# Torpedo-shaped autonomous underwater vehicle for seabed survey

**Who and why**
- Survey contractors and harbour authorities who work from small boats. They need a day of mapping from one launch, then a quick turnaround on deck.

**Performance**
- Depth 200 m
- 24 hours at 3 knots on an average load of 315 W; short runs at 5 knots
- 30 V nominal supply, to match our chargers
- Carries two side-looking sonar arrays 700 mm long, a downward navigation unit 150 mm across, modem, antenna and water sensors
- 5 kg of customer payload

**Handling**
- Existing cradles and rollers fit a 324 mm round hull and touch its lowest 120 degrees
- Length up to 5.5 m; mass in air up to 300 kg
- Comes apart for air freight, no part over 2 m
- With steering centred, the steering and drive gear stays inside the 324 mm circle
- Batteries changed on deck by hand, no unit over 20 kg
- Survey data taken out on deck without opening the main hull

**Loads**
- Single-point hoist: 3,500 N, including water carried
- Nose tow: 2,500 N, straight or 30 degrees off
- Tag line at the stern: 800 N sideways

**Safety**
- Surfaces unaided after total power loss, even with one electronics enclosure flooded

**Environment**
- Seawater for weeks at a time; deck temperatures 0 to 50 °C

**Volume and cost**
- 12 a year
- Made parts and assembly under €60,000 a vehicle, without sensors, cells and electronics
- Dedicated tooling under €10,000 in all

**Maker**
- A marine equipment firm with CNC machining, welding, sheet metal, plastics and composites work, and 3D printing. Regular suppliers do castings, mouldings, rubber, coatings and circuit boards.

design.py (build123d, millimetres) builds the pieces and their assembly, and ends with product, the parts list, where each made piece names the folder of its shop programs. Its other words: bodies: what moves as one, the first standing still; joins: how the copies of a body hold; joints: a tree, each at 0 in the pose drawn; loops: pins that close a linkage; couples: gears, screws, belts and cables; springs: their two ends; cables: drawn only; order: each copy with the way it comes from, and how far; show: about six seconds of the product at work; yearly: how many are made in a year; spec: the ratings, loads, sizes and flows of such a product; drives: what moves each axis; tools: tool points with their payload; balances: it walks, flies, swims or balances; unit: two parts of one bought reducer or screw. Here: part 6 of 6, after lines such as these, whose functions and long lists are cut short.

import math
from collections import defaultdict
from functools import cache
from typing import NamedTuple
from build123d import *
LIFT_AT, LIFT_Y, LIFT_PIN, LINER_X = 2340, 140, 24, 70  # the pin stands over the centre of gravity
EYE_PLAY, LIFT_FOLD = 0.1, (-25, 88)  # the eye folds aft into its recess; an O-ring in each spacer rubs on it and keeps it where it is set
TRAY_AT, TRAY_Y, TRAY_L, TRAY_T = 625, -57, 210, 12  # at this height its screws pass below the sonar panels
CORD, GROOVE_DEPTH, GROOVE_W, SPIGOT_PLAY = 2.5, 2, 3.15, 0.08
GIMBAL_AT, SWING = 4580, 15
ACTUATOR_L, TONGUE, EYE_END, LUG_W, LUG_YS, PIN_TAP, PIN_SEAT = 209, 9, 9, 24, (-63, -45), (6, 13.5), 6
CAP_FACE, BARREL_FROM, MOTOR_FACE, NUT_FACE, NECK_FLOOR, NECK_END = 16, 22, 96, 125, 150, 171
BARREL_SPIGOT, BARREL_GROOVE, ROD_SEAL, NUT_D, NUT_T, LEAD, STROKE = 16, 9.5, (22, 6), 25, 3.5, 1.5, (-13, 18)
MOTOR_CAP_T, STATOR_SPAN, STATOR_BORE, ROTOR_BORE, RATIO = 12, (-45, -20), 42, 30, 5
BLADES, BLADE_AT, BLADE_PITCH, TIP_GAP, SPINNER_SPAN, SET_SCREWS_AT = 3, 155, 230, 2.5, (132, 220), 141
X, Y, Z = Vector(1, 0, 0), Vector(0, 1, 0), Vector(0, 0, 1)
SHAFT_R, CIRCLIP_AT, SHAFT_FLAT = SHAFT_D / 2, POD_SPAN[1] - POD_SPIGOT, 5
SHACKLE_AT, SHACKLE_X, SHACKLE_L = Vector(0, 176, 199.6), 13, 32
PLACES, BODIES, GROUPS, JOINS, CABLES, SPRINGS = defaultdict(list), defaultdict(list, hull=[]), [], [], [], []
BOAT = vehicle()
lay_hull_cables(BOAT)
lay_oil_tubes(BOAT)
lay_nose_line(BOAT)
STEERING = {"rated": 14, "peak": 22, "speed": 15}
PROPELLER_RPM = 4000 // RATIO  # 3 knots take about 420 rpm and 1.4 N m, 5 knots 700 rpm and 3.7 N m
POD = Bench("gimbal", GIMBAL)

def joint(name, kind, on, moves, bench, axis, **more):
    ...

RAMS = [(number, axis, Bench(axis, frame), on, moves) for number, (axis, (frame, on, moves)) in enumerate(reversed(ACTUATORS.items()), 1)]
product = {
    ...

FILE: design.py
    "joints": [
        joint("pitch", "hinge", "hull", "gimbal ring", POD, X, range=[-SWING, SWING]),
        joint("yaw", "hinge", "gimbal ring", "thruster", POD, Y, range=[-SWING, SWING]),
        joint("propeller", "hinge", "thruster", "propeller", POD, -Z, at=Z * (CIRCLIP_AT + 4)),  # positive drives ahead
        joint("rotor", "hinge", "thruster", "rotor", POD, -Z, at=Z * STATOR_SPAN[1]),
        joint("shackle", "hinge", "hull", "shackle", BOAT, X, at=SHACKLE_AT, slack=True),
        joint("lift eye", "hinge", "hull", "lift eye", BOAT, X, at=(0, LIFT_Y, LIFT_AT), range=list(LIFT_FOLD), holds_by=[f"O-ring {LIFT_PIN}x{CORD}-1", "Lift eye-1"]),
        *(joint(f"{axis} anchor", "hinge", on, f"{axis} actuator", ram, Y) for _, axis, ram, on, _ in RAMS),
        *(joint(f"{axis} stroke", "slide", f"{axis} actuator", f"{axis} rod", ram, Z, at=Z * NECK_FLOOR, range=list(STROKE)) for _, axis, ram, *_ in RAMS),
        *(joint(f"{axis} screw", "hinge", f"{axis} actuator", f"{axis} screw", ram, Z, at=Z * MOTOR_FACE) for _, axis, ram, *_ in RAMS),
    ],
    "loops": [{"between": [f"{axis} rod", moves], "at": ram.point(Z * ACTUATOR_L), "axis": ram.way(Y)} for _, axis, ram, _, moves in RAMS],
    "couples": [
        {"follows": "rotor", "drive": "propeller", "ratio": RATIO, "between": ["Gearbox input-1", "Gearbox output-1"], "unit": True},
        *({"follows": f"{axis} screw", "drive": f"{axis} stroke", "ratio": -360 / LEAD, "between": [f"Lead screw-{n}", f"Lead nut-{n}"], "unit": True} for n, axis, *_ in RAMS),
    ],
    "drives": [
        *({"joint": axis, "by": [f"Stepper motor-{n}", f"Lead screw-{n}"], **STEERING} for n, axis, *_ in RAMS),
        {"joint": "propeller", "by": ["Motor stator-1", "Motor rotor-1"], "rated": 4.7, "peak": 6.9, "speed": 6 * PROPELLER_RPM},  # at 17 A, and at the limit of 25 A
    ],
    "tools": [{"on": "Payload tray-1", "at": BOAT.point((0, TRAY_Y + TRAY_T / 2, TRAY_AT)), "payload_kg": 5}],
    "balances": True,  # it swims; on deck it lies in a cradle
    # Each compensator's piston floats 23 either way with the oil's volume; it is drawn at mid stroke, without a joint
    "springs": SPRINGS,
    # Rails. 30 V (26 to 33): four packs of 1.9 kWh in parallel on the junction box's bus bars, each with its own 30 A fuse, protection chip,
    # and MOSFETs for charge and for discharge. 24 V and 12 V, 3.5 A each: converters on the power board in each dry housing. 5 V: a regulator on each board.
    # Junction box to each dry housing: 30 A fuse, wet cable 2 x 4 mm2. Shore plug: to the junction box, through a 30 A fuse and a diode; its power pins are dead.
    # Charging, with the key out: the charger's plug grounds the wake wire and reads the packs on RS-485; the open enable loop holds the drives and both converters off.
    # That plug also grounds the interlock wire (junction box, aft feeder, main power board), which holds the drives off with the key in too.
    # Between the housings: blue trunk with Ethernet (payload computer to network switch), RS-485 and the enable loop (power board to power board).
    # Main housing to tail controller: thick cable 30 V through the power board's 25 A fuse and load switch; thin cable RS-485.
    # Thruster motor (17 A, 25 A peak) and its Hall sensors: three MOSFET half bridges on the tail board; three cores of 2.5 mm2 from screw terminals, by the wide oil tube.
    # Pitch and yaw steppers (2 A) and their encoders, which are absolute over the stroke's 21 turns: two H-bridges each on the tail board, each by its own oil tube.
    # Each of those three tubes plugs into a socket on the controller's lid, which passes leads and oil. No brakes: the screws lock.
    # Sonar arrays: screened cables to the sonar transceiver. Antenna: coaxial cable to the radio module. Navigation unit and data module: supply from the
    # payload power board, Ethernet to its computer. Modem, depth sensor, fluorometer, sound speed probe, recovery beacon: supply and RS-485 from that board.
    # On and stop: the magnet key in the deck switch grounds the packs' wake wire and closes the enable loop. Pulled, it cuts all three drives and switches every pack off.
    # Recovery: under water, on a leak or after two minutes of silence on the RS-485 line, the beacon pulses the release magnet from its own cell, and pings.
    "cables": CABLES,
    "order": GROUPS + BOAT.steps,
    "show": [
        {"move": {"propeller": 540}, "seconds": 1, "steady": True},
        {"move": {"propeller": 1080, "pitch": SWING}, "seconds": 1, "steady": True},
        {"move": {"propeller": 1620, "pitch": 0, "yaw": SWING}, "seconds": 1, "steady": True},
        {"move": {"propeller": 2160, "pitch": -SWING, "yaw": 0}, "seconds": 1, "steady": True},
        {"move": {"propeller": 2700, "pitch": 0, "yaw": -SWING}, "seconds": 1, "steady": True},
        {"move": {"propeller": 3240, "yaw": 0}, "seconds": 1, "steady": True},
    ],
    "spec": {
        "grams": 250000,
        "size": [None, GIMBAL_AT + SPINNER_SPAN[1], None],
        "volts": 30,
        "watts": 315,
        "run_hours": 24,
        "loads": [
            {"on": "Lift eye-1", "newtons": 3500, "way": BOAT.way(Y)},  # hoisted full of water
            {"on": "Tow eye-1", "newtons": 2500, "way": BOAT.way(-Z)},
            {"on": "Tow eye-1", "newtons": 2500, "way": BOAT.way((-Z).rotate(Axis.Y, 30)), "at": BOAT.point(SHACKLE_AT)},  # hauled in, 30 degrees off its course
            {"on": "Tail eye-1", "newtons": 800, "way": BOAT.way(X)},  # two hands on a tag line
            {"on": "Propeller-1", "newtons": 150, "way": BOAT.way(-Z)},
        ],
    },
}
